We need our own benchtop filling gantry: a three-axis machine that carries a needle over trays of cartridges and fills them with thick oil. Our dealers sell to small fillers who still do this with syringes. The heated pump is a separate unit we already sell. It sends warm oil at up to 2 bar through a 6 mm hose and waits for a trigger signal. The needle end takes standard Luer needles and must keep the oil warm, but nothing there may pass 100 °C.

Working range is 300 x 300 x 100 mm, at 500 mm/s across and 250 mm/s up and down, with 10 kg on the tray side and 5 kg on the needle side. Repeat within 0.1 mm. From the surface the tray sits on, cartridge mouths stand up to 90 mm high and the needle must get down to 70. With the needle up, everything clears 130. Customers' trays differ, so the needle needs 50 mm of fore-and-aft setting by hand. It has to fit a 650 x 650 mm patch of bench under a shelf at 800 mm, plugs and oil hose aside, and weigh under 45 kg so two people can lift it. It runs on 110 or 230 V. Nothing may drop when the power goes, and one fault mustn't defeat the emergency stop. Oil will drip on it.

We'll build about 300 a year, to order. Parts and labour should stay under €1,500, and tooling has to pay back within a year. Dealers do the repairs with hand tools, so they must reach the electronics without dismantling the axes. We have saws, lathes, mills, a press brake, welding and an assembly room. Nearby firms do laser cutting, castings, extrusion, moulding, gears, springs, plating, painting and circuit boards.

## Design

Three loads matter: 10 kg on a tray that starts and stops, 5 kg at the needle well forward of whatever guides it, and that same 5 kg hanging when the power fails. The rest is a packing problem in 650 x 650 x 800 mm.

**What moves under what**

I can move the whole bridge over a fixed tray, or move the tray under a fixed bridge. A moving bridge carries its beam, columns and cross motor as well as the head, about 18 kg against 12 kg for a loaded table, and needs guiding on both sides. I fix the bridge and run the table fore and aft (Y). The head runs along the beam (X) and a tool plate runs up and down on the head (Z).

The X stroke sets the width. 300 of travel, a 100 long carriage, and at each end 2 of overrun, a 20 buffer and a 10 stop block make 464, so the beam is 468 long. The columns stand outside it, 528 over both. In depth, the 212 long table sweeps 512.

**One slide, three times**

Bought linear modules would spend the budget on three sets of housings. I draw one channel instead, 100 wide with a 10 floor. Each axis has a 15 mm profile rail, two ball blocks, a belt and a stepper. Y bed and Z body are cut from the same extrusion, and the beam has a channel of the same width and floor, with a box behind it for motor and cables. Eight dies give twelve pieces: sides, deck planks, bed, Z body, beam, columns and three covers. At 300 a year I expect dies to pay and moulds not to.

Frame material follows from the mass limit. The beam and two columns weigh about 5.6 kg in 6063 aluminium. In steel at the same sections they would add 11 kg to an estimated 37 kg, and 48 kg misses the limit.

A single rail must resist tipping. With the needle fully forward, 49 N acts 279 in front of the X rail: 13.7 N m. The head's and tool's own weight adds about 5 N m. Over a 15 wide rail and two blocks that is about 620 N on each block's ball rows, where such blocks are rated in kilonewtons. A 10 kg load at the table's edge gives 12.7 N m.

**Belts, motors and a tool that must not fall**

A screw of 10 mm lead would need 3,000 rpm for 500 mm/s, where a stepper has little torque left. A 20-tooth pulley of 3 mm pitch moves 60 mm a turn, so 500 rpm does it. The pitch radius is 9.55 mm.

- X and Y: about 12 kg at 1.5 m/s² plus 6 N of friction needs 24 N. The 1.2 N m motor should still give about 73 N at 500 rpm. The ramp to 500 mm/s takes 83 mm.
- Z: 7.5 kg x (9.8 + 1) m/s², plus 6 N of friction, less at least 9 N from a helper spring, needs 78 N. The 1.5 N m motor should give about 118 N at 250 rpm.
- Holding: a power-off brake of 1.3 N m holds 136 N against 74 N of tool and payload.

Both motor figures are estimates to be tested.

Belt pull loads the motor shaft, and the motor's limit is 75 N at 20 mm, or 1.5 N m. Sinking the flange 4 mm into the channel floor brings the belt to 17 mm. On X and Y the belt is drawn to 30 N a strand. Near the motor the short strand takes nearly all of the 24 N, so the two pull up to 84 N: 1.43 N m. Unsunk, at 21 mm, it would be 1.76 N m. With 40 N a strand and ramps of 2.5 m/s² it would be 116 N, or 1.97 N m even when sunk.

The Z belt carries the tool and is drawn to 40 N a strand. Near the top of Z the short upper strand takes most of the 78 N, so the two strands pull about 107 + 29 = 136 N, or 2.3 N m at 17 mm. So the Z motor has a shaft 28 long, and a ball bearing in a milled support holds its end, 26 mm from the flange. There 32 N is enough to bring the motor under its limit. A rigid support would take 68 N, and one as springy as the shaft still 34 N.

The shelf also speaks against a screw on Z. Its motor would stand in line above the slide, and 78 mm of motor and brake would lift the head from 612 to 690. The heater lead loops about 105 higher, which reaches 795 before any coupling. With a belt the motor lies behind the top of the Z body, over the beam, under a folded steel hood.

Steppers run without encoders from an optical home sensor, which serves the price. At 6,400 steps a turn, one step is 0.0094 mm.

**Keeping oil warm, and out of the guides**

Oil passes through a turned 316 core, which carries a Luer adapter below and a push-in hose fitting above. An aluminium heater block grips the core's waist, and the shoulders fix the needle's height. The cartridge heater limits itself at 90 °C. A 6 mm phenolic pad and a 1.5 mm air gap keep heat from the slider, and PTFE sleeves lag the core.

The slider runs in a milled fork, and thumb screws lock it anywhere over 62 mm. The tool plate, holder and slider are milled from 6061, since their ways and bores need machining at any volume.

A fixed extruded cover shields each rail. The carriage passes round both edges of the cover with 1.5 mm to spare, so drips run off outside the guide. Foam cords seal the deck seams.

**Stop, wiring and access**

Each of the stop's two contacts holds its own relay, with the relay contacts in series. Either one cuts the drivers, heater and trigger. The stop's first channel also feeds the brake. Cables climb inside the columns. Those for the head leave the beam's top and run in a drag chain.

Supply, drivers and card sit on the steel pan under the deck. Six screws release the rear strip, then both deck planks draw out backwards. Supply and drivers are then open from above. The card lies under the Y bed and is reached from the openings on either side of it.

**Putting it together**

Sides and cross members are dowelled first, then the Y slide is built on its bed. Each idler fork is open above, so the endless belt drops over both wheels. On Z the shaft support goes on next, and is pushed up against the shaft before its two screws are tightened, so that it bears from the first pull. A jack screw tensions the belt. Console, pan and rear panel follow, then the table. The bridge is set square to the table before the column screws are tightened, because the column holes are jig-drilled and only one dowel of each pair locates. Head, cables, deck and needle come last.

**Check against the brief**

- Range 300 x 300 x 100: met. With the needle set as drawn, the Y window runs from 186 in front of the table's centre to 114 behind it, so large trays must sit forward.
- Speeds, payloads: met by the sums above. The motor torques are estimates, still to be tested, and so is the support's share of the Z belt's pull.
- 0.1 mm repeatability: to be tested. A lost step goes unseen until the next homing, so how often the machine must home has to be settled before release.
- Needle down to 70: met, 63.5. At 70 its hub stays 5 above a 90 mm mouth.
- Clear 130: met. The lowest point is the Z body, at 148; the needle is at 163.5.
- 50 mm needle setting: met, 62.
- 650 x 650: met, about 560 x 574. A tray as deep as the Y window comes out further in front and makes it about 608 deep. The chain overhangs the right column by 32 at the end of X.
- 800 high: met, about 720 over the lead loop.
- 45 kg: met on an estimate of 37 kg.
- 100 °C: not shown yet. The heater limits itself at a nominal 90 °C, and its maker has to confirm a tolerance under 10 °C. Oil temperature at the needle is to be tested.
- Luer needles, 6 mm hose: met by a Luer lock adapter and a 6 mm push-in fitting. Trigger: a two-pin output, still to be matched to the pump's input. 2 bar: to be tested for leaks.
- 110 or 230 V: met by the supply, once its input switch is set to match.
- No drop: missed if the Z belt breaks. The brake holds the tool when the power goes, but one belt links the two. Before release the tool's carriage needs a catch, not yet drawn, that grips the Z body as soon as the belt goes slack. What trips it, and where it grips beside the rail, has to be worked out; it must be tried by cutting a loaded belt.
- Single-fault stop: two channels are planned, but the card is only a bare board in the model. Its relay circuit has to be drawn and worked through fault by fault, then tested.
- Drips: to be tested.
- Dealer access: met for reaching the electronics, with half a metre free behind. The supply's screws are under the pan, and the card's lie under the bed with 80 of headroom, so changing the card with a short screwdriver is to be tested.
- €1,500: not costed. Shared extrusions, common slide parts and open-loop motors serve it, but parts and labour must be priced before release.
- Tooling paid back in a year: not shown. The price of the eight dies has to be set against what they save on 300 machines.

Four more weak spots. The Z shaft runs in three bearings, and how they share the belt's pull hangs on how the support is set, so bearing life needs a test. X and Y reach their motors' shaft limit at 32 N a strand, so their belts must be drawn with a tension gauge, and bearing life needs a test there too. When X or Y pulls away from its motor's end, the slack strand falls to about 7 N, so tooth skip needs a test. The helper spring sees about 900 MPa in its hooks at the bottom of travel, so its life needs one too.

design.py (build123d, millimetres) builds the pieces and their assembly, and ends with product, the parts list, where each made piece names the folder of its shop programs. Its other words: bodies: what moves as one, the first standing still; joins: how the copies of a body hold; joints: a tree, each at 0 in the pose drawn; holds_by: the pair that keeps a setting, or hand, or load; stops: copies that meet at the end of a range; loops: pins that close a linkage; couples: gears, screws, belts and cables; springs: their two ends; cables: drawn only; order: each copy with the way it comes from, and how far; show: about six seconds of the product at work; limp: a chain's hinge; carries: the load of its use; yearly: how many are made in a year; spec: the ratings, loads, sizes and flows of such a product; drives: what moves each axis; tools: tool points with their payload. Part 1 of 4:

FILE: design.py
"""Benchtop cartridge oil filling gantry: table (Y), bridge (X) and tool slide (Z), 300 x 300 x 100."""

import functools
import math
from typing import NamedTuple

from build123d import *


UP, DOWN, LEFT, RIGHT, FRONT, BACK = (0, 0, 1), (0, 0, -1), (-1, 0, 0), (1, 0, 0), (0, -1, 0), (0, 1, 0)
SIDES = (-1, 1)

# Metric screws: pitch, clearance hole, counterbore and its depth
PITCH = {3: 0.5, 4: 0.7, 5: 0.8, 6: 1, 8: 1.25}
CLEAR = {3: 3.4, 4: 4.5, 5: 5.5, 6: 6.6, 8: 9}
COUNTERBORE = {4: (8, 4.4), 5: (9.5, 5.4), 6: (11, 6.4)}
SUNK_HEAD = {3: 5.6, 4: 7.5}  # ISO 7046
CLINCH_HOLE, EARTH_HOLE, STUD_HOLE = {3: 4.2, 4: 5.4}, 4, 3
PRESS = 0.02  # holes for pins are reamed so much under size, their mates so much over
DOWEL_D, DOWEL_L, DOWEL_PROUD = 5, 12, 4  # ISO 2338
DOWEL_TIGHT, DOWEL_SLIP = DOWEL_D - PRESS, DOWEL_D + PRESS
DOWEL_FREE = 5.3  # the second hole of a pair that a drill jig places
SHEET, THIN_SHEET = 1.52, 0.91  # bends have an inside radius of one thickness

# Base
FOOT_H, FOOT_D = 17, 36
PAN_TOP = FOOT_H + SHEET
DECK_Z, BASE_HALF, BASE_FRONT, BASE_REAR = 125, 234, 58, 556
BASE_LENGTH = BASE_REAR - BASE_FRONT
SIDE_W, T_SLOT, T_SLOT_X = 27, 7, 218.5
SIDE_WALL, SIDE_HEAD = 10, 15
DECK_HALF = BASE_HALF - SIDE_W
CROSS_W, CROSS_H, CROSS_TOP = 40, 20, 107
CROSS_HALF, CROSS_Z = BASE_HALF - SIDE_WALL, CROSS_TOP - CROSS_H / 2
CROSS_YS = (BASE_FRONT + CROSS_W / 2, BASE_REAR - CROSS_W / 2)
CROSS_END_YS = (-11, 11)
PLANK_SKIN, PLANK_RIB, PLANK_RIB_X, PLANK_SEAM = 4, 10, 58, 0.2
PLANK_TONGUE, CORD_D, CORD_GROOVE, CORD_Z = (5, 2.7), 3, (1.8, 3.5), DECK_Z - PLANK_SKIN
BED_SCREW_U, BED_SCREW_Y, BED_DOWEL_U = 38.5, 12, 36
FLANGE_X, FOOT_YS, PAN_SCREW_YS = 215, (95, 520), (68, 230, 390, 546)
REAR_SCREW_X, STRIP_Z = BASE_HALF - SIDE_WALL / 2, (CROSS_TOP + DECK_Z) / 2
REAR_SCREWS = [(k * REAR_SCREW_X, z) for k in SIDES for z in (40, 84)]

# Lower shell and console
SHELL_HALF, SHELL_TOP, SEAM = 230, 64, 0.3
CONSOLE_HALF, LIP_Y, LIP_TOP, SLOPE_Y = 234, -7, 86, 40
CONSOLE_LINE = [(BASE_FRONT, CROSS_Z - 9), (BASE_FRONT, DECK_Z), (SLOPE_Y, DECK_Z), (LIP_Y, LIP_TOP), (LIP_Y, SHELL_TOP), (2 * SHEET, SHELL_TOP)]
SLOPE = math.degrees(math.atan2(DECK_Z - LIP_TOP, SLOPE_Y - LIP_Y))
CONSOLE_SCREW_XS = (-160, -15, 160)
BUTTON_X, BUTTON_PITCH, BUTTON_UP, BUTTON_HOLE, STOP_HOLE = 59.5, 41.5, 28, 19.2, 16.2
BUTTON_XS, STOP_X = [BUTTON_X + k * BUTTON_PITCH for k in (0, 1, 3)], BUTTON_X + 2 * BUTTON_PITCH
ROCKER_X, ROCKER_Z, ROCKER_CUT = 150, 34.5, (28, 22)
BLANK_X, BLANK_Z, BLANK_SIZE, DSUB_PITCH = -140.5, 31, (36, 15), 25
DSUB_CUT, DSUB_CORNER, DSUB_ANGLE, DSUB_EAR = (20.5, 11.4), 3.35, 10, 3.2  # D-sub 9 behind a panel
JACK_POST_THREAD, JACK_POST_H = (2.85, 0.635), 4.5  # 4-40 UNC

# Electrics on the pan and the rear panel
SUPPLY_AT, SUPPLY_SIZE, SUPPLY_HOLES = (140, 375), (115, 215, 30), [(x, y) for x in (-25, 25) for y in (-75, 75)]
DRIVER_X, DRIVER_YS, DRIVER_SIZE, DRIVER_HOLES = -152, {"x": 189, "y": 317, "z": 445}, (76, 118, 34), (-56, 56)
CARD_AT, CARD_SIZE, CARD_T, STANDOFF_H = (0, 300), (100, 160), 1.6, 8
CARD_HOLES = [(x, y) for x in (-45, 45) for y in (-75, 75)]
CARD_SOCKETS = {
    "supply": (41, 56), "heater": (42, 30), "fan": (42, 14), "trigger": (42, 2), "serial": (42, -12),
    "z home": (42, -28), "x home": (42, -43), "y home": (42, -58),
    "exit": (-24, -73), "pause": (-12, -73), "stop": (2, -73), "start": (20, -73),
    "x steps": (-42, -58), "y steps": (-42, -40), "z steps": (-42, -22), "brake": (-42, 2),
    "x power": (-41, 22), "y power": (-41, 39), "z power": (-41, 56),
}
EARTH_AT, REAR_EARTH_AT, EARTH_X, CONSOLE_EARTH_Z = (120, 510), (192, 38), 202, 112
VENT_SIZE, VENTS = (50, 4), [(x, 110 + 9 * k) for x in (-35, 35) for k in range(8)]
INLET_AT, INLET_CUT, INLET_PITCH = (160, 64), (28, 32), 36  # IEC C14 with fuse drawer
FAN_AT, FAN_SIZE, FAN_DEPTH, FAN_PITCH = (-76, 53), 60, 15, 50
TRIGGER_AT, TRIGGER_HOLE, SERIAL_AT = (60, 62), 16.2, (104, 62)

# The channel of all three slides: x across, y along from the rail's middle, z up from the floor
CHANNEL_W, LIP_H, LIP_T = 100, 22, 5.5
FLOOR_T, BOSS_U = 10, 41.5
PORT_U, PORT_W = 45.5, 17.5
RAIL_U, RAIL_W, RAIL_H, RAIL_PITCH, RAIL_GRIP = -19, 15, 12.5, 60, 7.2  # EGR15 rail
SEAT_W, SEAT_DEPTH = 24, 1
BLOCK_W, BLOCK_L, BLOCK_H, BLOCK_HOLES, BLOCK_S = 34, 56.8, 24, 26, 29  # EGH15CA block
NIPPLE_D, NIPPLE_L, NIPPLE_H = 5, 5.7, 18.5
BUFFER_D, BUFFER_L, BUFFER_U, BUFFER_W, OVERRUN = 12, 20, -12.5, 29, 2
STOP_W, STOP_T, STOP_TOP, STOP_SCREW_US = 20, 10, 33, (-6, 6)
BELT_U, BELT_W, BELT_MID, BELT_PITCH, TEETH = 15, 9, 11, 3, 20  # HTD 3M
BELT_BACK, TOOTH_H, TOOTH_R = 1.2, 1.15, 0.85
PITCH_R = TEETH * BELT_PITCH / (2 * math.pi)
PULLEY_R, FLANGE_D, WHEEL_L, HUB_L = PITCH_R - 0.38, 25, 13, 7
WHEEL_W0, WHEEL_W1 = BELT_MID - WHEEL_L / 2, BELT_MID + WHEEL_L / 2
MOTOR_W, MOTOR_L, MOTOR_FLANGE, MOTOR_HOLES, PILOT_D, SHAFT_D, SHAFT_L, SHAFT_FLAT = 56.4, 56, 5, 47.14, 38.1, 8, 24, 3.5  # NEMA 23
Z_MOTOR_L, Z_SHAFT_L, BRAKE_D, BRAKE_L = 64, 28, 57, 14
MOTOR_SINK, MOTOR_POCKET, MOTOR_POCKET_R, PILOT_BORE, PILOT_LEAD_IN = 4, 58.5, 6.5, PILOT_D + 0.1, 0.5
MOTOR_SEAT = MOTOR_SINK - FLOOR_T
PLUG_PITCH, PLUG_T, PLUG_IN, PLUG_OUT, PLUG_SOCKET_T, PLUG_SOCKET_L = 2.5, 5.7, 5, 4, 6.9, 8  # keyed plugs
MOTOR_SOCKET_U, MOTOR_SOCKET_W, BRAKE_SOCKET_W = -31.6, -35, -Z_MOTOR_L - BRAKE_L / 2
FORK_W, FORK_H, FORK_CHEEK, FORK_NOSE, FORK_THROAT, FORK_TAIL, FORK_SLIDE = 26, 22, 4, 7, 14, 28, 3
FORK_SCREWS = [(u, -(FORK_THROAT + FORK_TAIL) / 2) for u in (-7, 7)]
FORK_RECESS, FORK_SLOT, FORK_BOSS = 5, 5, 7
AXLE_D, AXLE_L, AXLE_THREAD, AXLE_HEAD, AXLE_HOLE, AXLE_RECESS, SHIM_T = 5, 15, 5, (8, 1.6), 5.1, (8.5, 1.8), 0.3  # shoulder screw
JACK_S, JACK_T, JACK_H = -35, 8, 16
CLAMP_L, CLAMP_T, CLAMP_GAP, CLAMP_S, CLAMP_LAND, BELT_SQUEEZE = 21.6, 15, 0.5, BELT_PITCH, 16.5, 0.1
CLAMP_U = BELT_U - PULLEY_R
JAW_T, JAW_WS, JAW_SCREWS, JAW_SEAT = 1.9, (5.5, 22.8), [(s, 19.5) for s in (-6.5, 6.5)], CLAMP_U - BELT_BACK + BELT_SQUEEZE
GROOVES, GROOVE_D, GROOVE_TOP = [k * BELT_PITCH for k in range(-3, 4)], 1.587, BELT_MID + BELT_W / 2
CLAMP_TAPS = [(17, s) for s, _ in JAW_SCREWS]
CLAMP_SCREWS = [(u, CLAMP_S + s) for u, s in CLAMP_TAPS]
SENSOR_U, SENSOR_PAST, SENSOR_FIXING, SENSOR_PEG, SENSOR_BASE = -33.5, 72, 7.5, 3, 2.5
LEAD_U, LEAD_PAST, LEAD_SLOT = -38, 38, (14, 6.6)  # passes the sensor's plug
FLAG_SCREWS, FLAG_FOOT, FLAG_BLADE, FLAG_TIP = [(-27.5, 25), (-27.5, 33)], (-23.5, 21), (61, 74), 7.5

# Carriages
CARRIAGE_L, CARRIAGE_T, RISER_T = 100, 8, 11
CARRIAGE_W0 = BLOCK_H - SEAT_DEPTH
CARRIAGE_W1 = CARRIAGE_W0 + CARRIAGE_T
RISER_U, RISER_TOP, TOOL_HOLE_PITCH = 48, 46, 37.5
BODY_SCREW_U, RISER_DOWEL_S = 36, 9
LAND_US, LAND_TOP, RELIEF_U, RELIEF_FLOOR = (-19, 7), 34, 48, 28.5
DATUM_PINS = [(RAIL_U + BLOCK_W / 2 + DOWEL_D / 2, k * BLOCK_S) for k in SIDES]  # the guide blocks lie against them
TABLE_SCREW_U, TABLE_SCREW_S, TABLE_RISER_TOP = 68, 30, 43
BLOCK_SCREWS = [(RAIL_U + u, s + t) for s in (-BLOCK_S, BLOCK_S) for u in (-BLOCK_HOLES / 2, BLOCK_HOLES / 2) for t in (-BLOCK_HOLES / 2, BLOCK_HOLES / 2)]

# Y housing and table
Y_FLOOR = CROSS_TOP + FLOOR_T
Y_COVER_W, Y_COVER_TOP, COVER_T, Y_COVER_PORT = 122, 40, 2.5, (57, 35.5)
Y_PLATE_HOLES = [(k * u, w) for k in SIDES for u, w in ((PORT_U, PORT_W), Y_COVER_PORT)]
TABLE_Y, TABLE_W, TABLE_L, TABLE_T, WAIST_W, WAIST_L = 162, 220, 212, 10, 180, 84
TABLE_Z = Y_FLOOR + TABLE_RISER_TOP
TABLE_PINS = [(x, y) for x in (-100, 100) for y in (-90, 76)]
TABLE_HOLES = [(x, y) for x in (-86, 86) for y in (-84, 84)]
TABLE_SCREWS = [(j * TABLE_SCREW_U, k * TABLE_SCREW_S) for j in SIDES for k in SIDES]
PIN_D, PIN_L, PIN_PROUD = 4, 16, 7

# Bridge
BRIDGE_Y, BRIDGE_DEPTH, COLUMN_W, BEAM_Z, CAP_T = 462, 90, 30, 467, 1.9
BEAM_TOP = BEAM_Z + CHANNEL_W / 2
COLUMN_TOP, COLUMN_X = BEAM_TOP - CAP_T, BASE_HALF + COLUMN_W / 2
BOX_WALL, COLUMN_END_WALL = 4, 8
X_FLOOR, BEAM_BACK = BRIDGE_Y + LIP_H, LIP_H - BRIDGE_DEPTH
BEAM_PORT, BEAM_WEB_HOLE = (40, -53), (40, -FLOOR_T / 2)
BEAM_END_HOLES = [(k * u, w) for k in SIDES for u, w in (BEAM_WEB_HOLE, BEAM_PORT)]
COLUMN_FOOT_SCREWS = [(y, z) for y in (489, 537) for z in (36, 78)]
COLUMN_HEAD_SCREWS = [(X_FLOOR - w, BEAM_Z - u) for u, w in BEAM_END_HOLES]
COLUMN_SLEEVE = (10, 6.4, 20)  # gives the screws a length to stretch
COLUMN_FOOT_DOWELS, BEAM_DOWELS = [(476, z) for z in (34, 104)], [(u, -5.5) for u in (-27, 30)]
COLUMN_HEAD_DOWELS = [(X_FLOOR - w, BEAM_Z - u) for u, w in BEAM_DOWELS]
CAP_SCREW_YS = (BRIDGE_Y + COLUMN_END_WALL / 2, BRIDGE_Y + BRIDGE_DEPTH - COLUMN_END_WALL / 2)
CABLE_HOLE, CABLE_X, CABLE_Y, CABLE_HIGH, CABLE_LOW_Y, CABLE_LOW = 25, -165, 519, 488, 513, 57
CHAIN_CABLE_HOLE, BUSH_WALL = 20, 1
WINDOW_U, WINDOW_SIZE, WINDOW_DEPTH, WINDOW_CORNER = 12, (66, 60), 23, 4.5
HATCH_SIZE, HATCH_SCREWS = (74, 86), [(u, s) for u in (-28, 16) for s in (-37, 37)]
COVER_W, COVER_EDGE, COVER_SKIRT = 82, 39, 34
X_COVER_HALF, X_COVER_CROWN, X_COVER_SCREW = 258, 44, (15.5, 252)
X_COVER_SINK = X_COVER_CROWN - 1  # the heads lie just under the crown
X_BLOCK_L, X_BLOCK_SCREW = 22, (6, 247)

# Head
HEAD_X, HEAD_BOTTOM, HEAD_TOP = -150, 318, 612
HEAD_BACK = X_FLOOR - RISER_TOP
Z_FLOOR, Z_RAIL_Z = HEAD_BACK - FLOOR_T, 452
Z_ENDS = (HEAD_BOTTOM - Z_RAIL_Z, HEAD_TOP - Z_RAIL_Z)
Z_COVER_TOP, Z_COVER_FLAT, Z_COVER_T, Z_COVER_SCREW_U, FLUTE_PITCH = 43, 66, 3, 14, 4.5
Z_BLOCK_T, Z_BLOCK_EDGE, Z_BLOCK_SCREW_US, BUFFER_SPACER_L = 12, 7, (-33, 33), 25
Z_BLOCK_SS = (Z_ENDS[0] + Z_BLOCK_EDGE, Z_ENDS[1] - Z_BLOCK_EDGE)
BODY_SCREWS = [(j * BODY_SCREW_U, BEAM_Z + k * RISER_U - Z_RAIL_Z) for j in SIDES for k in SIDES]
BODY_DOWELS = [(RISER_DOWEL_S, BEAM_Z + k * RISER_U - Z_RAIL_Z) for k in SIDES]
Z_SOCKET_AT, Z_SOCKET_EAR = (LEAD_U, 108), 8
SPRING_U, SPRING_W, SPRING_TOP, SPRING_LOW, POST_D, POST_NECK = 36, 9, 135, -45, 7, 4.5
POST_COLLAR, POST_STUD, POST_RELIEF, POST_GROOVE, POST_SLOT = (9, 5), 5.5, (3, 1.3), 2, (1.2, 1.5)
POST_NECKS = (SPRING_W, CARRIAGE_W0 - SPRING_W)
POST_TOP = POST_NECKS[1] + 4
SPRING_D, SPRING_WIRE, SPRING_COILS, SPRING_FREE = 14, 1.3, 77, 125
HOOD_BOTTOM, PILLAR_L, SPACER_THREAD = 524, 75, 12
PILLARS = [(-36, 141), (36, 81)]
HOOD_BACK = HEAD_BACK + PILLAR_L + SHEET
HOOD_H, HOOD_DEPTH, HOOD_Z = HEAD_TOP - HOOD_BOTTOM, HOOD_BACK - HEAD_BACK, (HEAD_TOP + HOOD_BOTTOM) / 2
HOOD_CABLE_U = -19

# Drag chain, 18 x 25 inside
LINK_PITCH, LINK_H, LINK_W, LINK_BEND, LINK_PIN, RUN_LINKS, BEND_LINKS = 20, 22, 34, 36, 6, 11, 5
LINKS = 2 * RUN_LINKS + BEND_LINKS
CHAIN_X, CHAIN_Y, CHAIN_LIFT, CHAIN_FOOT, CHAIN_END_L, CHAIN_END_HOLES = -117, 535, 0.5, 2.5, 34, (19, 29)
CHAIN_AXIS = LINK_H / 2 + CHAIN_LIFT
CHAIN_LOW = BEAM_TOP + CHAIN_AXIS
CHAIN_RISE = sum(LINK_PITCH * math.sin(math.radians(LINK_BEND * (k + 0.5))) for k in range(BEND_LINKS))
CHAIN_HIGH = CHAIN_LOW + CHAIN_RISE
SHELF_Z, SHELF_X, SHELF_W, SHELF_L, SHELF_DROP = CHAIN_HIGH - CHAIN_AXIS, CHAIN_X - 25, 24, 32, 24
BRACKET_LINE = [(SHELF_L, 0), (0, 0), (0, -SHELF_DROP)]
SHELF_STUDS = [(SHELF_X + x, SHELF_Z - 16) for x in (-6, 6)]

# Tool plate, holder and barrel: x from the head's centre line
TOOL_Z, TOOL_W, TOOL_T, TOOL_BOTTOM, TOOL_TOP = 502, 114, 10, 365, 570
TOOL_FRONT = Z_FLOOR - RISER_TOP - TOOL_T
TOOL_ROWS = [TOOL_Z + k * TOOL_HOLE_PITCH for k in (-1.5, -0.5, 0.5, 1.5)]
TOOL_SPARE_X, TOOL_SPARE_ZS = 35, (420.5, 436, 451.5)
HOLDER_W, HOLDER_L, HOLDER_TOP, HOLDER_NOSE, HOLDER_H, HOLDER_FLAT = 100, 180, 417, 30, 50, 47
FORK_GAP, WAY_W, WAY_H, HOLDER_WALL, GUSSET_T, GUSSET_CORNER = 66, 72, 20.4, 15, 3.5, 10
WAY_END, WAY_CUTTER = HOLDER_WALL + 1, 26  # the ways run out with the cutter's radius
HOLDER_SCREWS, FORK_CORNER = [(k * 25, z) for z in (376, 404) for k in SIDES], 3.5
HOLDER_DOWELS = [(k * 42, 402) for k in SIDES]
SLIDER_Z, SLIDER_W, SLIDER_T, SLIDER_L = 402, 71.6, 20, 82
KNOB_SLOT, KNOB_SLOT_W, KNOB_YS, KNOB_L = (220, 340), 5, (280, 334), 25
NEEDLE_Y, CLAMP_CAP_W, CLAMP_CAP_T, CLAMP_CAP_GAP, CLAMP_CAP_SCREW_X, HUMP_R, HUMP_BLEND = 258, 47, 9.5, 0.5, 15.5, 13, 6.5
CAP_FRONT = -CLAMP_CAP_GAP - CLAMP_CAP_T
HEATED_XS, HEATED_L, AIR_GAP, SLIDER_CORNER = (-32, 23.5), 35, 1.5, 6.5
PAD_W, PAD_T, PAD_SCREW_XS = 36, 6, (-11, 11)
HEATER_AT, HEATER_D, HEATER_HEAD, HEATER_SCREW_L = (-24, 27), 6, (8, 12), 4  # from the needle's axis
HEATER_PLUG_D, HEATER_PLUG_L, HEATER_PLUG_IN = 10, 28, 8
BARREL_D, BARREL_BOTTOM, BARREL_L, BARREL_CONE, BARREL_TIP, BARREL_EDGE = 20, 381, 103, 6, 11, 0.5
CORE_D, CORE_L, CORE_WAIST, CORE_NOSE, CORE_BORE, WAIST_PLAY, PTFE_PRESS = 16, 70, 14, (10, 8), 5, 0.1, 0.08
WAIST_TOP = SLIDER_Z + SLIDER_T / 2 - BARREL_BOTTOM
WAIST_BOTTOM = WAIST_TOP - SLIDER_T - WAIST_PLAY
HOSE_D, HOSE_BORE, TRACE_D, WRAP_T, WRAP_PITCH, WRAP_SLIT, NEEDLE_TIP = 6, 4, 4.5, 0.5, 12, 0.4, 333.5
FITTING_D, FITTING_L, FITTING_THREAD, FITTING_FLOOR = 12, 17, 6, 3
OIL_BORE, LUER_THREAD, SEAL_BORE, SEAL_CORD, SEAL_GAP = 3, 10, 7, 1.5, 1.2  # O-ring 7 x 1.5
HOSE_ARCH = [(120, 25), (100, 17), (207, 60), (370, 20), (220, 43)]  # radius and angle of each arc


class Slide(NamedTuple):
    """One axis. Lengths are along the rail, from its middle."""

    name: str
    frame: Location
    fixed: str  # the body that carries the rail
    moving: str
    travel: float
    rail: float
    motor: float
    belt: float
    at: float  # the carriage, as drawn
    home: int  # the end that has the sensor
    stop_ends: tuple = SIDES  # the ends that have a stop block

    @property
    def idler(self):
        return self.motor - (self.belt - TEETH * BELT_PITCH) / 2

    @property
    def sensor(self):
        return self.home * (self.travel / 2 + SENSOR_PAST)

    @property
    def sensor_screw(self):
        return (SENSOR_U, self.sensor + self.home * SENSOR_FIXING)

    @property
    def sensor_lead(self):
        return (LEAD_U, self.home * (self.travel / 2 + LEAD_PAST))

    @property
    def rail_holes(self):
        count = int((self.rail - 30) // RAIL_PITCH) + 1
        return [(k - (count - 1) / 2) * RAIL_PITCH for k in range(count)]

    @property
    def stops(self):
        return [(BUFFER_U, k * ((self.travel + CARRIAGE_L + STOP_T) / 2 + OVERRUN + BUFFER_L)) for k in self.stop_ends]

    @property
    def stop_holes(self):
        return [(u + k, s) for u, s in self.stops for k in STOP_SCREW_US]

    @property
    def motor_holes(self):
        return [(BELT_U + j * MOTOR_HOLES / 2, self.motor + k * MOTOR_HOLES / 2) for j in SIDES for k in SIDES]

    @property
    def fork_holes(self):
        return [(BELT_U + u, self.idler + s) for u, s in FORK_SCREWS]

    @property
    def jack_holes(self):
        return [(BELT_U + u, self.idler + JACK_S) for u, _ in FORK_SCREWS]

    @property
    def carriage(self):
        return self.frame * Pos(0, self.at)


# Rails, motors and belts
Y_RAIL_Y = 294
X_SLIDE = Slide("x", Location(Plane((0, X_FLOOR, BEAM_Z), DOWN, FRONT)), "frame", "head", 300, 430, 186, 801, HEAD_X, -1)
Y_SLIDE = Slide("y", Pos(0, Y_RAIL_Y, Y_FLOOR), "frame", "table", 300, 430, 186, 801, TABLE_Y - Y_RAIL_Y, -1)
Z_SLIDE = Slide("z", Location(Plane((HEAD_X, Z_FLOOR, Z_RAIL_Z), RIGHT, FRONT)), "head", "tool", 100, 230, 119, 459, TOOL_Z - Z_RAIL_Z, 1, ())
SLIDES = (X_SLIDE, Y_SLIDE, Z_SLIDE)
Y_ENDS = (BASE_FRONT - Y_RAIL_Y, BASE_REAR - Y_RAIL_Y)
PLANK_W, PLANK_X = DECK_HALF - CHANNEL_W / 2 - 2 * PLANK_SEAM, (DECK_HALF + CHANNEL_W / 2) / 2
STRIP_SCREWS = [(j * x, STRIP_Z) for j in SIDES for x in (PLANK_X - PLANK_RIB_X, PLANK_X + PLANK_RIB_X, REAR_SCREW_X)]
DECK_SCREWS = [(k * BED_SCREW_U, BED_SCREW_Y) for k in SIDES]
WINDOWS = [(WINDOW_U, k * X_SLIDE.motor) for k in SIDES]
WINDOW_SCREWS = [(u + du, s + ds) for u, s in WINDOWS for du, ds in HATCH_SCREWS]
HOOK_REACH = (POST_NECK + SPRING_WIRE) / 2  # a hook's wire lies on the far side of the neck
SPRING_L = SPRING_TOP - Z_SLIDE.at - SPRING_LOW + 2 * HOOK_REACH

# Support for the end of the Z motor's shaft, from the motor's axis
SHAFT_BEARING_D, SHAFT_BEARING_T = 14, 4
SUPPORT_W0, SUPPORT_YS, SUPPORT_FOOT_W, SUPPORT_FOOT_H, SUPPORT_NECK = WHEEL_W1 + 0.5, (20, 28), 31, 6.5, 14
SUPPORT_SCREWS = [(k * 11.5, 24) for k in SIDES]
SUPPORT_HOLES = [(BELT_U + x, Z_SLIDE.motor + y) for x, y in SUPPORT_SCREWS]
SLOPE_PLANE = Plane((0, LIP_Y, LIP_TOP), RIGHT, Vector(UP).rotate(Axis.X, SLOPE))


# Features that many pieces share

LOW, HIGH = (Align.CENTER, Align.CENTER, Align.MIN), (Align.CENTER, Align.CENTER, Align.MAX)


def facing(normal, points):
    """A place at each point, its z out of the face."""
    return [Location(Plane(p, z_dir=normal)) for p in points]


def on(z, spots, normal=UP):
    return facing(normal, [(x, y, z) for x, y in spots])


def drill(places, d, depth):
    with Locations(*places):
        Cylinder(d / 2, depth, align=HIGH, mode=Mode.SUBTRACT)


def tap(places, d, depth, blind=True):
    """A blind thread is drilled three pitches deeper."""
    drill(places, d, depth)
    if blind:
        drill(places, d - PITCH[d], depth + 3 * PITCH[d])


def counterbore(places, d, depth):
    drill(places, CLEAR[d], depth)
    drill(places, *COUNTERBORE[d])


def dowel_seat(places, depth=DOWEL_L - DOWEL_PROUD + 1):
    drill(places, DOWEL_TIGHT, depth)


def dowel_hole(places, depth=DOWEL_PROUD + 1):
    drill(places, DOWEL_SLIP, depth)


def dowel_pair(places, depth):
    """The first dowel locates the piece. The second has play and only clocks it."""
    dowel_hole(places[:1], depth)
    drill(places[1:], DOWEL_FREE, depth)


def countersink(places, d, across):
    with Locations(*places):
        Cone(d / 2, across / 2, (across - d) / 2, align=HIGH, mode=Mode.SUBTRACT)


def block(x, y, z, mode=Mode.ADD):
    """A box between two values on each axis."""
    with Locations((min(x), min(y), min(z))):
        Box(abs(x[1] - x[0]), abs(y[1] - y[0]), abs(z[1] - z[0]), align=Align.MIN, mode=mode)


def rod(d, z0, z1, at=(0, 0), mode=Mode.ADD):
    with Locations((*at, min(z0, z1))):
        Cylinder(d / 2, abs(z1 - z0), align=LOW, mode=mode)


def both_sides(half):
    """A whole outline from its right half."""
    return [*half, *((-x, y) for x, y in reversed(half) if x)]


def turned(outline):
    """Revolves an outline of (radius, z) about Z."""
    with BuildSketch(Plane.XZ) as section:
        Polygon(*outline, align=None)
    revolve(section.sketch, Axis.Z)


def along_y(section, y0, y1, mode=Mode.ADD):
    """Extrudes a section drawn in x and z."""
    extrude(Plane.XZ.offset(-y0) * section, amount=y1 - y0, dir=BACK, mode=mode)


def along_x(section, x0, x1, mode=Mode.ADD):
    """Extrudes a section drawn in y and z."""
    extrude(Plane.YZ.offset(x0) * section, amount=x1 - x0, dir=RIGHT, mode=mode)


def inside_line(line, t):
    """The line that runs t to the left of this one."""
    ways = [(Vector(b) - Vector(a)).normalized() for a, b in zip(line, line[1:])]
    lefts = [Vector(-w.Y, w.X) for w in (ways[0], *ways, ways[-1])]
    return [tuple(Vector(p) + (a + b) * (t / (1 + a.dot(b))))[:2] for p, a, b in zip(line, lefts, lefts[1:])]


def folded(line, t=SHEET):
    """The section of a sheet whose outside follows the line, turning left at each bend."""
    inner = inside_line(line, t)
    with BuildSketch() as section:
        with BuildLine():
            FilletPolyline(*line, radius=2 * t)
            FilletPolyline(*inner, radius=t)
            Line(line[0], inner[0])
            Line(line[-1], inner[-1])
        make_face()
    return section.sketch


# Base. The side members are drawn from the centre line of the machine.


def side_section():
    inner, wall = DECK_HALF, CROSS_HALF
    with BuildSketch() as section:
        Polygon((inner, PAN_TOP), (BASE_HALF, PAN_TOP), (BASE_HALF, DECK_Z), (inner, DECK_Z), (inner, DECK_Z - SIDE_HEAD),
                (wall, DECK_Z - SIDE_HEAD), (wall, PAN_TOP + SIDE_WALL), (inner, PAN_TOP + SIDE_WALL), align=None)
        fillet(section.vertices().group_by(Axis.X)[-1], 1.5)
        with Locations((T_SLOT_X, DECK_Z)):
            Rectangle(T_SLOT, 6, mode=Mode.SUBTRACT)
        with Locations((T_SLOT_X, DECK_Z - 5.5)):
            RectangleRounded(12, 5, 1, mode=Mode.SUBTRACT)
    return section.sketch


def make_right_side():
    with BuildPart() as side:
        along_y(side_section(), BASE_FRONT, BASE_REAR)
        counterbore(facing(RIGHT, [(BASE_HALF, y + k, CROSS_Z) for y in CROSS_YS for k in CROSS_END_YS]), 5, SIDE_WALL)
        tap(facing(RIGHT, [(BASE_HALF, y, z) for y, z in COLUMN_FOOT_SCREWS]), 6, SIDE_WALL, blind=False)
        dowel_hole(facing(RIGHT, [(BASE_HALF, y, CROSS_Z) for y in CROSS_YS]), SIDE_WALL)
        dowel_seat(facing(RIGHT, [(BASE_HALF, y, z) for y, z in COLUMN_FOOT_DOWELS]), SIDE_WALL)
        drill(facing(RIGHT, [(BASE_HALF, CABLE_LOW_Y, CABLE_LOW)]), CABLE_HOLE, SIDE_WALL)
        tap(on(PAN_TOP, [(FLANGE_X, y) for y in PAN_SCREW_YS], DOWN), 4, SIDE_WALL, blind=False)
        tap(on(PAN_TOP, [(FLANGE_X, y) for y in FOOT_YS], DOWN), 8, SIDE_WALL, blind=False)
        tap(facing(BACK, [(x, BASE_REAR, z) for x, z in REAR_SCREWS + STRIP_SCREWS if x == REAR_SCREW_X]), 4, 11)
    return side.part


def make_left_side():
    with BuildPart() as side:
        add(mirror(make_right_side(), Plane.YZ, mode=Mode.PRIVATE))
    return side.part


def make_cross_member():
    with BuildPart() as bar:
        Box(2 * CROSS_HALF, CROSS_W, CROSS_H)
        drill(on(CROSS_H / 2, DECK_SCREWS), CLEAR[5], CROSS_H)
        drill(facing(BACK, [(x, CROSS_W / 2, 0) for x in CONSOLE_SCREW_XS]), CLEAR[4], CROSS_W)
        tap(on(-CROSS_H / 2, [(EARTH_X, 0)], DOWN), 4, 11)
        dowel_seat(on(CROSS_H / 2, [(BED_DOWEL_U, 0)]))
        for k in SIDES:
            tap(facing((k, 0, 0), [(k * CROSS_HALF, y, 0) for y in CROSS_END_YS]), 5, 14)
            dowel_seat(facing((k, 0, 0), [(k * CROSS_HALF, 0, 0)]))
    return bar.part


def plank_section():
    height = DECK_Z - CROSS_TOP
    with BuildSketch() as section:
        with Locations((0, height - PLANK_SKIN / 2)):
            Rectangle(PLANK_W, PLANK_SKIN)
        with Locations((0, height / 2)):
            with GridLocations(PLANK_W - PLANK_SKIN, 0, 2, 1):
                Rectangle(PLANK_SKIN, height)
            with GridLocations(2 * PLANK_RIB_X, 0, 2, 1):
                Rectangle(PLANK_RIB, height)
        fillet(section.vertices().group_by(Axis.Y)[1], 2)
        fillet(section.vertices().group_by(Axis.Y)[-1], 0.5)
        with Locations((PLANK_W / 2, 0)):
            Rectangle(*PLANK_TONGUE, align=Align.MIN)
        with Locations((0, CORD_Z - CROSS_TOP)), GridLocations(PLANK_W, 0, 2, 1):
            RectangleRounded(2 * CORD_GROOVE[0], CORD_GROOVE[1], 0.5, mode=Mode.SUBTRACT)
    return section.sketch


def make_deck_plank():
    """Its tongue runs under the side member's head and a cord seals each edge. It is drawn out to the rear to reach the electrics."""
    with BuildPart() as plank:
        along_y(plank_section(), -BASE_LENGTH / 2, BASE_LENGTH / 2)
        for j in SIDES:
            tap(facing((0, j, 0), [(k * PLANK_RIB_X, j * BASE_LENGTH / 2, STRIP_Z - CROSS_TOP) for k in SIDES]), 4, 11)
    return plank.part


def make_deck_strip():
    """Holds the planks in. Drawn in x and height."""
    with BuildPart() as strip:
        with BuildSketch():
            with Locations((0, STRIP_Z)):
                RectangleRounded(2 * BASE_HALF, DECK_Z - CROSS_TOP, 1.5)
            with Locations(*STRIP_SCREWS):
                Circle(CLEAR[4] / 2, mode=Mode.SUBTRACT)
        extrude(amount=SHEET)
    return strip.part


def dsub_opening():
    """Passes the shell of a D-sub 9 plug; the screws' holes open into it."""
    x, y = (size / 2 - DSUB_CORNER for size in DSUB_CUT)
    with BuildSketch() as opening:
        Polygon(*both_sides([(x - 2 * y * math.tan(math.radians(DSUB_ANGLE)), -y), (x, y)]), align=None)
        offset(amount=DSUB_CORNER)
        SlotCenterToCenter(DSUB_PITCH, DSUB_EAR)
    return opening.sketch


def pan_floor():
    """The flat of the pan with its holes, between the bends."""
    with BuildSketch() as floor:
        with Locations((0, 2 * SHEET)):
            Rectangle(2 * (SHELL_HALF - 2 * SHEET), BASE_REAR - 2 * SHEET, align=(Align.CENTER, Align.MIN))
        with Locations(*[(k * FLANGE_X, y) for k in SIDES for y in PAN_SCREW_YS], *[(SUPPLY_AT[0] + x, SUPPLY_AT[1] + y) for x, y in SUPPLY_HOLES]):
            Circle(CLEAR[4] / 2, mode=Mode.SUBTRACT)
        with Locations(*[(k * FLANGE_X, y) for k in SIDES for y in FOOT_YS]):
            Circle(CLEAR[8] / 2, mode=Mode.SUBTRACT)
        with Locations(*[(DRIVER_X, y + k) for y in DRIVER_YS.values() for k in DRIVER_HOLES]):
            Circle(CLINCH_HOLE[4] / 2, mode=Mode.SUBTRACT)
        with Locations(*[(CARD_AT[0] + x, CARD_AT[1] + y) for x, y in CARD_HOLES]):
            Circle(CLINCH_HOLE[3] / 2, mode=Mode.SUBTRACT)
        with Locations(EARTH_AT):
            Circle(EARTH_HOLE / 2, mode=Mode.SUBTRACT)
        with Locations(*VENTS):
            SlotOverall(*VENT_SIZE, mode=Mode.SUBTRACT)
        with Locations(*[(k * (SHELL_HALF - 2 * SHEET), BASE_FRONT + 1 - SEAM) for k in SIDES]):
            SlotOverall(5, 2, mode=Mode.SUBTRACT)  # bend relief
    return floor.sketch


def shell_openings():
    """The rocker's and the pendant socket's openings, in x and height."""
    with BuildSketch() as openings:
        with Locations((ROCKER_X, ROCKER_Z)):
            Rectangle(*ROCKER_CUT)
        with Locations((BLANK_X, BLANK_Z)):
            add(dsub_opening())
    return openings.sketch


def make_pan():
    """The floor of the base, folded up at the front into the lower shell."""
    flat = SHELL_HALF - 2 * SHEET
    with BuildPart() as pan:
        extrude(Plane.XY.offset(FOOT_H) * pan_floor(), amount=SHEET)
        along_x(folded([(0, SHELL_TOP), (0, FOOT_H), (3 * SHEET, FOOT_H)]), -flat, flat)
        block((-SHELL_HALF, SHELL_HALF), (0, SHEET), (FOOT_H + 3 * SHEET, SHELL_TOP))
        along_y(folded([(flat - SHEET, FOOT_H), (SHELL_HALF, FOOT_H), (SHELL_HALF, SHELL_TOP)]), 2 * SHEET, BASE_FRONT - SEAM)
        along_y(folded([(-SHELL_HALF, SHELL_TOP), (-SHELL_HALF, FOOT_H), (SHEET - flat, FOOT_H)]), 2 * SHEET, BASE_FRONT - SEAM)
        along_y(shell_openings(), 0, SHEET, Mode.SUBTRACT)
    return pan.part


def on_slope(xs):
    return [SLOPE_PLANE.location * Pos(x, BUTTON_UP) for x in xs]


def make_console():
    """Screwed to the front cross member; its lip rests on the lower shell."""
    with BuildPart() as console:
        along_x(folded(CONSOLE_LINE), -CONSOLE_HALF, CONSOLE_HALF)
        drill(on_slope(BUTTON_XS), BUTTON_HOLE, SHEET)
        drill(on_slope([STOP_X]), STOP_HOLE, SHEET)
        drill(facing(BACK, [(x, BASE_FRONT, CROSS_Z) for x in CONSOLE_SCREW_XS]), CLINCH_HOLE[4], SHEET)
        drill(facing(BACK, [(EARTH_X, BASE_FRONT, CONSOLE_EARTH_Z)]), EARTH_HOLE, SHEET)
    return console.part


def make_console_cheek():
    """Welded into each end of the console and ground flush."""
    inner = inside_line(CONSOLE_LINE, SHEET)
    (rear, _), (tip, step) = inner[0], inner[-1]
    with BuildPart() as cheek:
        with BuildSketch() as outline:
            Polygon((rear, SHELL_TOP), *inner[1:], (tip, SHELL_TOP), align=None)
            fillet([v for v in outline.vertices() if v.Y > step + 1 or v.X < tip - 1], SHEET)
        extrude(amount=SHEET)
    return cheek.part


def make_socket_blank():
    with BuildPart() as blank:
        with BuildSketch():
            SlotOverall(*BLANK_SIZE)
            with GridLocations(DSUB_PITCH, 0, 2, 1):
                Circle(CLEAR[3] / 2, mode=Mode.SUBTRACT)
        extrude(amount=THIN_SHEET)
    return blank.part


def make_rear_panel():
    """Drawn in x and height."""
    with BuildPart() as panel:
        with BuildSketch():
            with Locations((0, FOOT_H)):
                RectangleRounded(2 * BASE_HALF, CROSS_TOP - SEAM - FOOT_H, 1.5, align=(Align.CENTER, Align.MIN))
            with Locations(*REAR_SCREWS):
                Circle(CLEAR[4] / 2, mode=Mode.SUBTRACT)
            with Locations(INLET_AT):
                RectangleRounded(*INLET_CUT, 2, mode=Mode.SUBTRACT)
                with GridLocations(INLET_PITCH, 0, 2, 1):
                    Circle(CLEAR[3] / 2, mode=Mode.SUBTRACT)
            with Locations(REAR_EARTH_AT):
                Circle(EARTH_HOLE / 2, mode=Mode.SUBTRACT)
            with Locations(TRIGGER_AT):
                Circle(TRIGGER_HOLE / 2, mode=Mode.SUBTRACT)
            with Locations(SERIAL_AT):
                add(dsub_opening(), mode=Mode.SUBTRACT)
            with Locations(FAN_AT):
                with GridLocations(FAN_PITCH, FAN_PITCH, 2, 2):
                    Circle(CLEAR[4] / 2, mode=Mode.SUBTRACT)
            for z in range(-21, 22, 7):  # the fan's grille
                with Locations((FAN_AT[0], FAN_AT[1] + z)):
                    SlotOverall(round(2 * math.sqrt((FAN_SIZE / 2 - 2) ** 2 - z**2)), 4.5, mode=Mode.SUBTRACT)
        extrude(amount=SHEET)
    return panel.part


# The three slides


def channel_section():
    half, inner = CHANNEL_W / 2, CHANNEL_W / 2 - LIP_T
    with BuildSketch() as section:
        Polygon(*both_sides([(half, -FLOOR_T), (half, LIP_H), (inner, LIP_H), (BOSS_U, PORT_W + 1.5), (BOSS_U, PORT_W - 2), (inner, PORT_W - 5), (inner, 0)]), align=None)
        fillet([v for v in section.vertices() if abs(v.X) == half], 0.5)
        with Locations(*[(k * PORT_U, PORT_W) for k in SIDES]):
            Circle((4 - PITCH[4]) / 2, mode=Mode.SUBTRACT)  # screw ports
    return section.sketch


def machine_slide(slide, ends):
    """The rail's seat and the holes for the drive, alike in bed, beam and Z body."""
    edge = RAIL_U - RAIL_W / 2
    block((edge, edge + SEAT_W), ends, (-SEAT_DEPTH, 0), Mode.SUBTRACT)
    tap(on(0, [(RAIL_U, s) for s in slide.rail_holes] + slide.stop_holes + slide.motor_holes + slide.fork_holes + slide.jack_holes), 4, FLOOR_T, blind=False)
    tap(on(0, [slide.sensor_screw]), 3, FLOOR_T, blind=False)
    drill(on(0, [(SENSOR_U, slide.sensor - slide.home * SENSOR_FIXING)]), SENSOR_PEG + 0.1, FLOOR_T)
    with BuildSketch() as slot, Locations(slide.sensor_lead):
        SlotOverall(*LEAD_SLOT, rotation=90)
    extrude(slot.sketch, amount=FLOOR_T, dir=DOWN, mode=Mode.SUBTRACT)
    with BuildSketch() as pocket, Locations((BELT_U, slide.motor)):  # brings the motor's bearing near the belt
        RectangleRounded(MOTOR_POCKET, MOTOR_POCKET, MOTOR_POCKET_R)
    extrude(Plane.XY.offset(MOTOR_SEAT) * pocket.sketch, amount=MOTOR_SINK, dir=DOWN, mode=Mode.SUBTRACT)
    drill(on(0, [(BELT_U, slide.motor)]), PILOT_BORE, FLOOR_T)
    countersink(on(MOTOR_SEAT, [(BELT_U, slide.motor)], DOWN), PILOT_BORE, PILOT_BORE + 2 * PILOT_LEAD_IN)


def make_y_bed():
    with BuildPart() as bed:
        along_y(channel_section(), *Y_ENDS)
        machine_slide(Y_SLIDE, Y_ENDS)
        tap(on(0, [(k * BED_SCREW_U, y + BED_SCREW_Y - Y_RAIL_Y) for k in SIDES for y in CROSS_YS]), 5, FLOOR_T, blind=False)
        dowel_hole(on(0, [(BED_DOWEL_U, y - Y_RAIL_Y) for y in CROSS_YS]), FLOOR_T)
        for normal, end in zip((FRONT, BACK), Y_ENDS):
            drill(facing(normal, [(k * PORT_U, end, PORT_W) for k in SIDES]), 4, 11)
    return bed.part


def make_z_body():
    with BuildPart() as body:
        along_y(channel_section(), *Z_ENDS)
        machine_slide(Z_SLIDE, Z_ENDS)
        counterbore(on(0, BODY_SCREWS), 5, FLOOR_T)
        drill(on(0, [(u, s) for u in Z_BLOCK_SCREW_US for s in Z_BLOCK_SS]), CLEAR[4], FLOOR_T)
        dowel_hole(on(0, BODY_DOWELS), FLOOR_T)
        tap(on(0, [(SPRING_U, SPRING_TOP), *PILLARS, *SUPPORT_HOLES]), 4, FLOOR_T, blind=False)
        tap(on(0, [(Z_SOCKET_AT[0] + Z_SOCKET_EAR, Z_SOCKET_AT[1])]), 3, FLOOR_T, blind=False)
    return body.part


def beam_section():
    """The channel, with a box behind it for the motor and the cables."""
    half, inner, (port_u, port_w) = CHANNEL_W / 2, CHANNEL_W / 2 - BOX_WALL, BEAM_PORT
    with BuildSketch() as section:
        Polygon(*both_sides([(half, BEAM_BACK), (half, LIP_H), (half - LIP_T, LIP_H), (half - LIP_T, 0)]), align=None)
        fillet([v for v in section.vertices() if abs(v.X) == half], 1)
        with BuildSketch(mode=Mode.SUBTRACT) as room:
            Polygon(*both_sides([(inner, BEAM_BACK + BOX_WALL), (inner, port_w - 6), (port_u - 6, port_w - 6), (port_u - 6, port_w + 6), (inner, port_w + 6), (inner, -FLOOR_T)]), align=None)
            fillet(room.vertices(), 1.5)
        with Locations(*[(k * port_u, port_w) for k in SIDES]):
            Circle((6 - PITCH[6]) / 2, mode=Mode.SUBTRACT)  # screw ports
    return section.sketch


def make_beam():
    top = -CHANNEL_W / 2
    with BuildPart() as beam:
        along_y(beam_section(), -BASE_HALF, BASE_HALF)
        machine_slide(X_SLIDE, (-BASE_HALF, BASE_HALF))
        with BuildSketch(Plane.XY.offset(BEAM_BACK)), Locations(*WINDOWS):
            RectangleRounded(*WINDOW_SIZE, WINDOW_CORNER)
        extrude(amount=WINDOW_DEPTH, mode=Mode.SUBTRACT)
        tap(on(BEAM_BACK, WINDOW_SCREWS, DOWN), 3, BOX_WALL, blind=False)
        for k in SIDES:
            tap(facing((0, k, 0), [(u, k * BASE_HALF, w) for u, w in BEAM_END_HOLES]), 6, 13)
            dowel_seat(facing((0, k, 0), [(u, k * BASE_HALF, w) for u, w in BEAM_DOWELS]))
        drill(facing(LEFT, [(top, CABLE_X, X_FLOOR - CHAIN_Y)]), CHAIN_CABLE_HOLE, 17)
        tap(facing(LEFT, [(top, CHAIN_X - x, X_FLOOR - CHAIN_Y) for x in CHAIN_END_HOLES]), 3, 4.5)
    return beam.part


def carriage(riser_u, top, riser_holes, relieved=False):
    """A plate on the two blocks, with a riser round each edge of the cover. The ends of its land meet the buffers."""
    outer, inner, ends = riser_u + RISER_T / 2, riser_u - RISER_T / 2, (-CARRIAGE_L / 2, CARRIAGE_L / 2)
    with BuildPart() as plate:
        with BuildSketch(Plane.XY.offset(CARRIAGE_W0)):
            RectangleRounded(2 * outer, CARRIAGE_L, 1.5)
        extrude(amount=top - CARRIAGE_W0)
        block((-inner, inner), ends, (CARRIAGE_W1, top), Mode.SUBTRACT)
        block(LAND_US, ends, (CARRIAGE_W1, LAND_TOP))
        if relieved:
            for k in SIDES:
                block((k * RELIEF_U, k * inner), ends, (RELIEF_FLOOR, CARRIAGE_W1), Mode.SUBTRACT)
        counterbore(on(CARRIAGE_W1, BLOCK_SCREWS + CLAMP_SCREWS), 4, CARRIAGE_T)
        drill(on(LAND_TOP, BLOCK_SCREWS), COUNTERBORE[4][0], LAND_TOP - CARRIAGE_W1)
        dowel_seat(on(LAND_TOP, DATUM_PINS), LAND_TOP - CARRIAGE_W0)
        tap(on(CARRIAGE_W1, [(u, k * s) for u, s in FLAG_SCREWS for k in SIDES]), 3, CARRIAGE_T, blind=False)
        tap(on(CARRIAGE_W1, [(SPRING_U, SPRING_LOW)]), 4, CARRIAGE_T, blind=False)
        tap(on(top, [(j * riser_u, k * s) for j in SIDES for k in SIDES for s in riser_holes]), 5, 13)
        dowel_seat(on(top, [(k * riser_u, RISER_DOWEL_S) for k in SIDES]))
    return plate.part


def make_carriage():
    """One piece for X and Z."""
    return carriage(RISER_U, RISER_TOP, (TOOL_HOLE_PITCH / 2, BODY_SCREW_U))


def make_table_carriage():
    """Relieved under the ribs of the Y cover."""
    return carriage(TABLE_SCREW_U, TABLE_RISER_TOP, (TABLE_SCREW_S,), relieved=True)


def make_belt_clamp():
    """Hangs under the carriage. The jaw seats on its land, and the two are pushed down over seven teeth of the belt."""
    ends, centre = (-CLAMP_L / 2, CLAMP_L / 2), CLAMP_U + TOOTH_H - GROOVE_D / 2
    with BuildPart() as clamp:
        block((CLAMP_U, CLAMP_U + CLAMP_T), ends, (CLAMP_GAP, CARRIAGE_W0))
        with BuildSketch(), Locations(*[(CLAMP_U, s) for s in GROOVES]):
            SlotOverall(2 * TOOTH_H, GROOVE_D)
        extrude(amount=GROOVE_TOP, mode=Mode.SUBTRACT)
        drill(facing(LEFT, [(CLAMP_U, s, GROOVE_TOP) for s in GROOVES]), GROOVE_D, centre - CLAMP_U)
        with Locations(*[(centre, s, GROOVE_TOP) for s in GROOVES]):
            Sphere(GROOVE_D / 2, arc_size1=0, mode=Mode.SUBTRACT, align=LOW)
        block((JAW_SEAT, CLAMP_U), ends, (CLAMP_LAND, CARRIAGE_W0))
        tap(facing(LEFT, [(JAW_SEAT, s, w) for s, w in JAW_SCREWS]), 3, 7)
        tap(on(CARRIAGE_W0, CLAMP_TAPS), 4, 10)
    return clamp.part


def make_belt_jaw():
    """Drawn in length and height."""
    with BuildPart() as jaw:
        with BuildSketch():
            with Locations((0, sum(JAW_WS) / 2)):
                RectangleRounded(CLAMP_L, JAW_WS[1] - JAW_WS[0], 1.5)
            with Locations(*JAW_SCREWS):
                Circle(CLEAR[3] / 2, mode=Mode.SUBTRACT)
        extrude(amount=JAW_T)
    return jaw.part

def make_idler_fork():
    """Open above, so that the endless belt goes over the wheel. The axle's nut clamps the bearings on the boss."""
    with BuildPart() as fork:
        with BuildSketch() as outline:
            Polygon(*both_sides([(FORK_W / 2, -FORK_TAIL), (FORK_W / 2, FORK_NOSE)]), align=None)
            fillet(outline.vertices(), 2)
        extrude(amount=FORK_H)
        block((-FORK_W, FORK_W), (-FORK_THROAT, FORK_NOSE), (FORK_CHEEK, FORK_H), Mode.SUBTRACT)
        rod(FORK_BOSS, FORK_CHEEK, WHEEL_W0)
        for width, depth in ((FORK_SLOT, FORK_H), (COUNTERBORE[4][0], FORK_RECESS)):
            with BuildSketch(Plane.XY.offset(FORK_H)), Locations(*FORK_SCREWS):
                SlotCenterToCenter(FORK_SLIDE, width, rotation=90)
            extrude(amount=-depth, mode=Mode.SUBTRACT)
        drill(on(0, [(0, 0)], DOWN), AXLE_HOLE, FORK_H)
        drill(on(0, [(0, 0)], DOWN), *AXLE_RECESS)
        tap(facing(FRONT, [(0, -FORK_TAIL, BELT_MID)]), 4, FORK_TAIL - FORK_THROAT, blind=False)
    return fork.part


def make_jack_block():
    """Its screw draws the fork back and tensions the belt."""
    with BuildPart() as jack:
        Box(FORK_W, JACK_T, JACK_H, align=LOW)
        drill(on(JACK_H, [(u, 0) for u, _ in FORK_SCREWS]), CLEAR[4], JACK_H)
        drill(facing(FRONT, [(0, -JACK_T / 2, BELT_MID)]), CLEAR[4], JACK_T)
    return jack.part


def make_stop_block():
    """Stands in the rail's seat and backs a buffer."""
    high = STOP_TOP + SEAT_DEPTH
    with BuildPart() as stop:
        Box(STOP_W, STOP_T, high, align=LOW)
        drill(on(high, [(u, 0) for u in STOP_SCREW_US]), CLEAR[4], high)
        tap(facing(FRONT, [(0, -STOP_T / 2, BUFFER_W + SEAT_DEPTH)]), 4, STOP_T, blind=False)
    return stop.part


def flag_foot():
    with BuildSketch() as foot:
        edge = SENSOR_U + 1.5 * THIN_SHEET
        Polygon((edge, FLAG_FOOT[1]), FLAG_FOOT, (FLAG_FOOT[0], FLAG_BLADE[1]), (edge, FLAG_BLADE[1]), align=None)
        fillet(foot.vertices().group_by(Axis.X)[-1], 2)
        with Locations((edge, FLAG_BLADE[0] - 0.75)):
            SlotOverall(3, 1.5, mode=Mode.SUBTRACT)  # bend relief
        with Locations(*FLAG_SCREWS):
            Circle(CLEAR[3] / 2, mode=Mode.SUBTRACT)
    return foot.sketch


def make_z_flag():
    """Its blade enters the slot of the home sensor."""
    top, outside = CARRIAGE_W1 + THIN_SHEET, SENSOR_U - THIN_SHEET / 2
    with BuildPart() as flag:
        extrude(Plane.XY.offset(CARRIAGE_W1) * flag_foot(), amount=THIN_SHEET, dir=UP)
        along_y(folded([(outside + 3 * THIN_SHEET, top), (outside, top), (outside, FLAG_TIP)], THIN_SHEET), *FLAG_BLADE)
    return flag.part


def make_flag():
    with BuildPart() as flag:
        add(mirror(make_z_flag(), Plane.XZ, mode=Mode.PRIVATE))
    return flag.part


# Y housing and table


def y_cover_section():
    half, (port_u, port_w) = Y_COVER_W / 2, Y_COVER_PORT
    with BuildSketch() as section:
        Polygon(*both_sides([(port_u - 6, Y_COVER_TOP - COVER_T), (port_u - 4, port_w - 3.8), (half, port_w - 3.8), (half, Y_COVER_TOP)]), align=None)
        fillet(section.vertices(), 1.5)
        with Locations(*[(k * port_u, port_w) for k in SIDES]):
            Circle((4 - PITCH[4]) / 2, mode=Mode.SUBTRACT)  # screw ports
    return section.sketch


def make_y_cover():
    with BuildPart() as cover:
        along_y(y_cover_section(), *Y_ENDS)
        for normal, end in zip((FRONT, BACK), Y_ENDS):
            drill(facing(normal, [(k * Y_COVER_PORT[0], end, Y_COVER_PORT[1]) for k in SIDES]), 4, 11)
    return cover.part


def make_y_end_plate():
    """Carries the cover over the bed. Drawn in x and height above the bed's floor."""
    bottom = DECK_Z - Y_FLOOR + SEAM
    with BuildPart() as plate:
        with BuildSketch():
            with Locations((0, (bottom + Y_COVER_TOP) / 2)):
                RectangleRounded(Y_COVER_W, Y_COVER_TOP - bottom, 1.5)
            with Locations(*Y_PLATE_HOLES):
                Circle(CLEAR[4] / 2, mode=Mode.SUBTRACT)
        extrude(amount=SHEET)
    return plate.part


def make_table():
    with BuildPart() as table:
        with BuildSketch() as outline:
            Rectangle(TABLE_W, TABLE_L)
            with GridLocations(TABLE_W, 0, 2, 1):
                Rectangle(TABLE_W - WAIST_W, WAIST_L, mode=Mode.SUBTRACT)
            fillet([v for v in outline.vertices() if abs(v.X) < TABLE_W / 2], 3.5)
            fillet([v for v in outline.vertices() if abs(abs(v.X) - TABLE_W / 2) < 0.01], 2.5)
        extrude(amount=TABLE_T)
        counterbore(on(TABLE_T, TABLE_SCREWS), 5, TABLE_T)
        counterbore(on(TABLE_T, TABLE_HOLES), 4, TABLE_T)
        drill(on(TABLE_T, TABLE_PINS), PIN_D - PRESS, TABLE_T)
        countersink(on(TABLE_T, TABLE_PINS), PIN_D - PRESS, PIN_D + 0.6)
        dowel_hole(on(0, [(k * TABLE_SCREW_U, RISER_DOWEL_S) for k in SIDES], DOWN))
    return table.part


# Bridge


def column_section():
    with BuildSketch() as section:
        RectangleRounded(COLUMN_W, BRIDGE_DEPTH, 1.5)
        RectangleRounded(COLUMN_W - 2 * BOX_WALL, BRIDGE_DEPTH - 2 * COLUMN_END_WALL, 2, mode=Mode.SUBTRACT)
        with GridLocations(COLUMN_W, BRIDGE_DEPTH - 16, 2, 2):
            Circle(1.2, mode=Mode.SUBTRACT)  # flutes
    return section.sketch


def make_right_column():
    """Drawn about its own centre line in x. Its screws bear on the inner wall, through sleeves."""
    half = COLUMN_W / 2
    with BuildPart() as column:
        extrude(Pos(0, BRIDGE_Y + BRIDGE_DEPTH / 2, FOOT_H) * column_section(), amount=COLUMN_TOP - FOOT_H)
        screws = COLUMN_FOOT_SCREWS + COLUMN_HEAD_SCREWS
        drill(facing(RIGHT, [(half, y, z) for y, z in screws]), COUNTERBORE[6][0], BOX_WALL)
        drill(facing(LEFT, [(-half, y, z) for y, z in screws]), CLEAR[6], BOX_WALL)
        for spots in (COLUMN_FOOT_DOWELS, COLUMN_HEAD_DOWELS):
            dowel_pair(facing(LEFT, [(-half, y, z) for y, z in spots]), BOX_WALL)
        drill(facing(LEFT, [(-half, CABLE_LOW_Y, CABLE_LOW), (-half, CABLE_Y, CABLE_HIGH)]), CABLE_HOLE, BOX_WALL)
        tap(facing(FRONT, [(X_BLOCK_SCREW[1] - COLUMN_X, BRIDGE_Y, BEAM_Z + k * X_BLOCK_SCREW[0]) for k in SIDES]), 4, COLUMN_END_WALL, blind=False)
        tap(on(COLUMN_TOP, [(0, y) for y in CAP_SCREW_YS]), 3, 8)
    return column.part


def make_left_column():
    with BuildPart() as column:
        add(mirror(make_right_column(), Plane.YZ, mode=Mode.PRIVATE))
    return column.part


def column_cap_outline():
    with BuildSketch() as outline:
        RectangleRounded(COLUMN_W, BRIDGE_DEPTH, 1.5)
    return outline.sketch


def make_column_cap():
    """Its screws are sunk, as the drag chain rolls over the right one."""
    screws = on(CAP_T, [(0, y - BRIDGE_Y - BRIDGE_DEPTH / 2) for y in CAP_SCREW_YS])
    with BuildPart() as cap:
        extrude(column_cap_outline(), amount=CAP_T)
        drill(screws, CLEAR[3], CAP_T)
        countersink(screws, CLEAR[3], SUNK_HEAD[3])
    return cap.part


def make_beam_hatch():
    with BuildPart() as hatch:
        with BuildSketch():
            RectangleRounded(*HATCH_SIZE, 3)
            with Locations(*HATCH_SCREWS):
                Circle(CLEAR[3] / 2, mode=Mode.SUBTRACT)
            with GridLocations(0, 9, 1, 5):
                SlotOverall(*VENT_SIZE, mode=Mode.SUBTRACT)
        extrude(amount=SHEET)
    return hatch.part


def x_cover_section():
    half, inner = COVER_W / 2, COVER_W / 2 - COVER_T
    with BuildSketch() as section:
        with BuildLine():
            ThreePointArc((half, COVER_EDGE), (0, X_COVER_CROWN), (-half, COVER_EDGE))
            Polyline((-half, COVER_EDGE), (-half, COVER_SKIRT), (-inner, COVER_SKIRT), (-inner, COVER_EDGE - 2))
            ThreePointArc((-inner, COVER_EDGE - 2), (0, X_COVER_CROWN - COVER_T), (inner, COVER_EDGE - 2))
            Polyline((inner, COVER_EDGE - 2), (inner, COVER_SKIRT), (half, COVER_SKIRT), (half, COVER_EDGE))
        make_face()
        fillet([v for v in section.vertices() if abs(v.Y - COVER_EDGE) < 0.01], 1.5)
        with Locations(*[(k * X_COVER_SCREW[0], COVER_EDGE + 1.5) for k in SIDES]):
            Rectangle(9, 3)  # pads that rest on the end blocks
    return section.sketch


def make_x_cover():
    screws = [(j * X_COVER_SCREW[0], k * X_COVER_SCREW[1]) for j in SIDES for k in SIDES]
    with BuildPart() as cover:
        along_y(x_cover_section(), -X_COVER_HALF, X_COVER_HALF)
        drill(on(X_COVER_CROWN, screws), CLEAR[4], X_COVER_CROWN - COVER_EDGE)
        countersink(on(X_COVER_CROWN, screws), CLEAR[4], SUNK_HEAD[4] + 2 * (X_COVER_CROWN - X_COVER_SINK))
    return cover.part
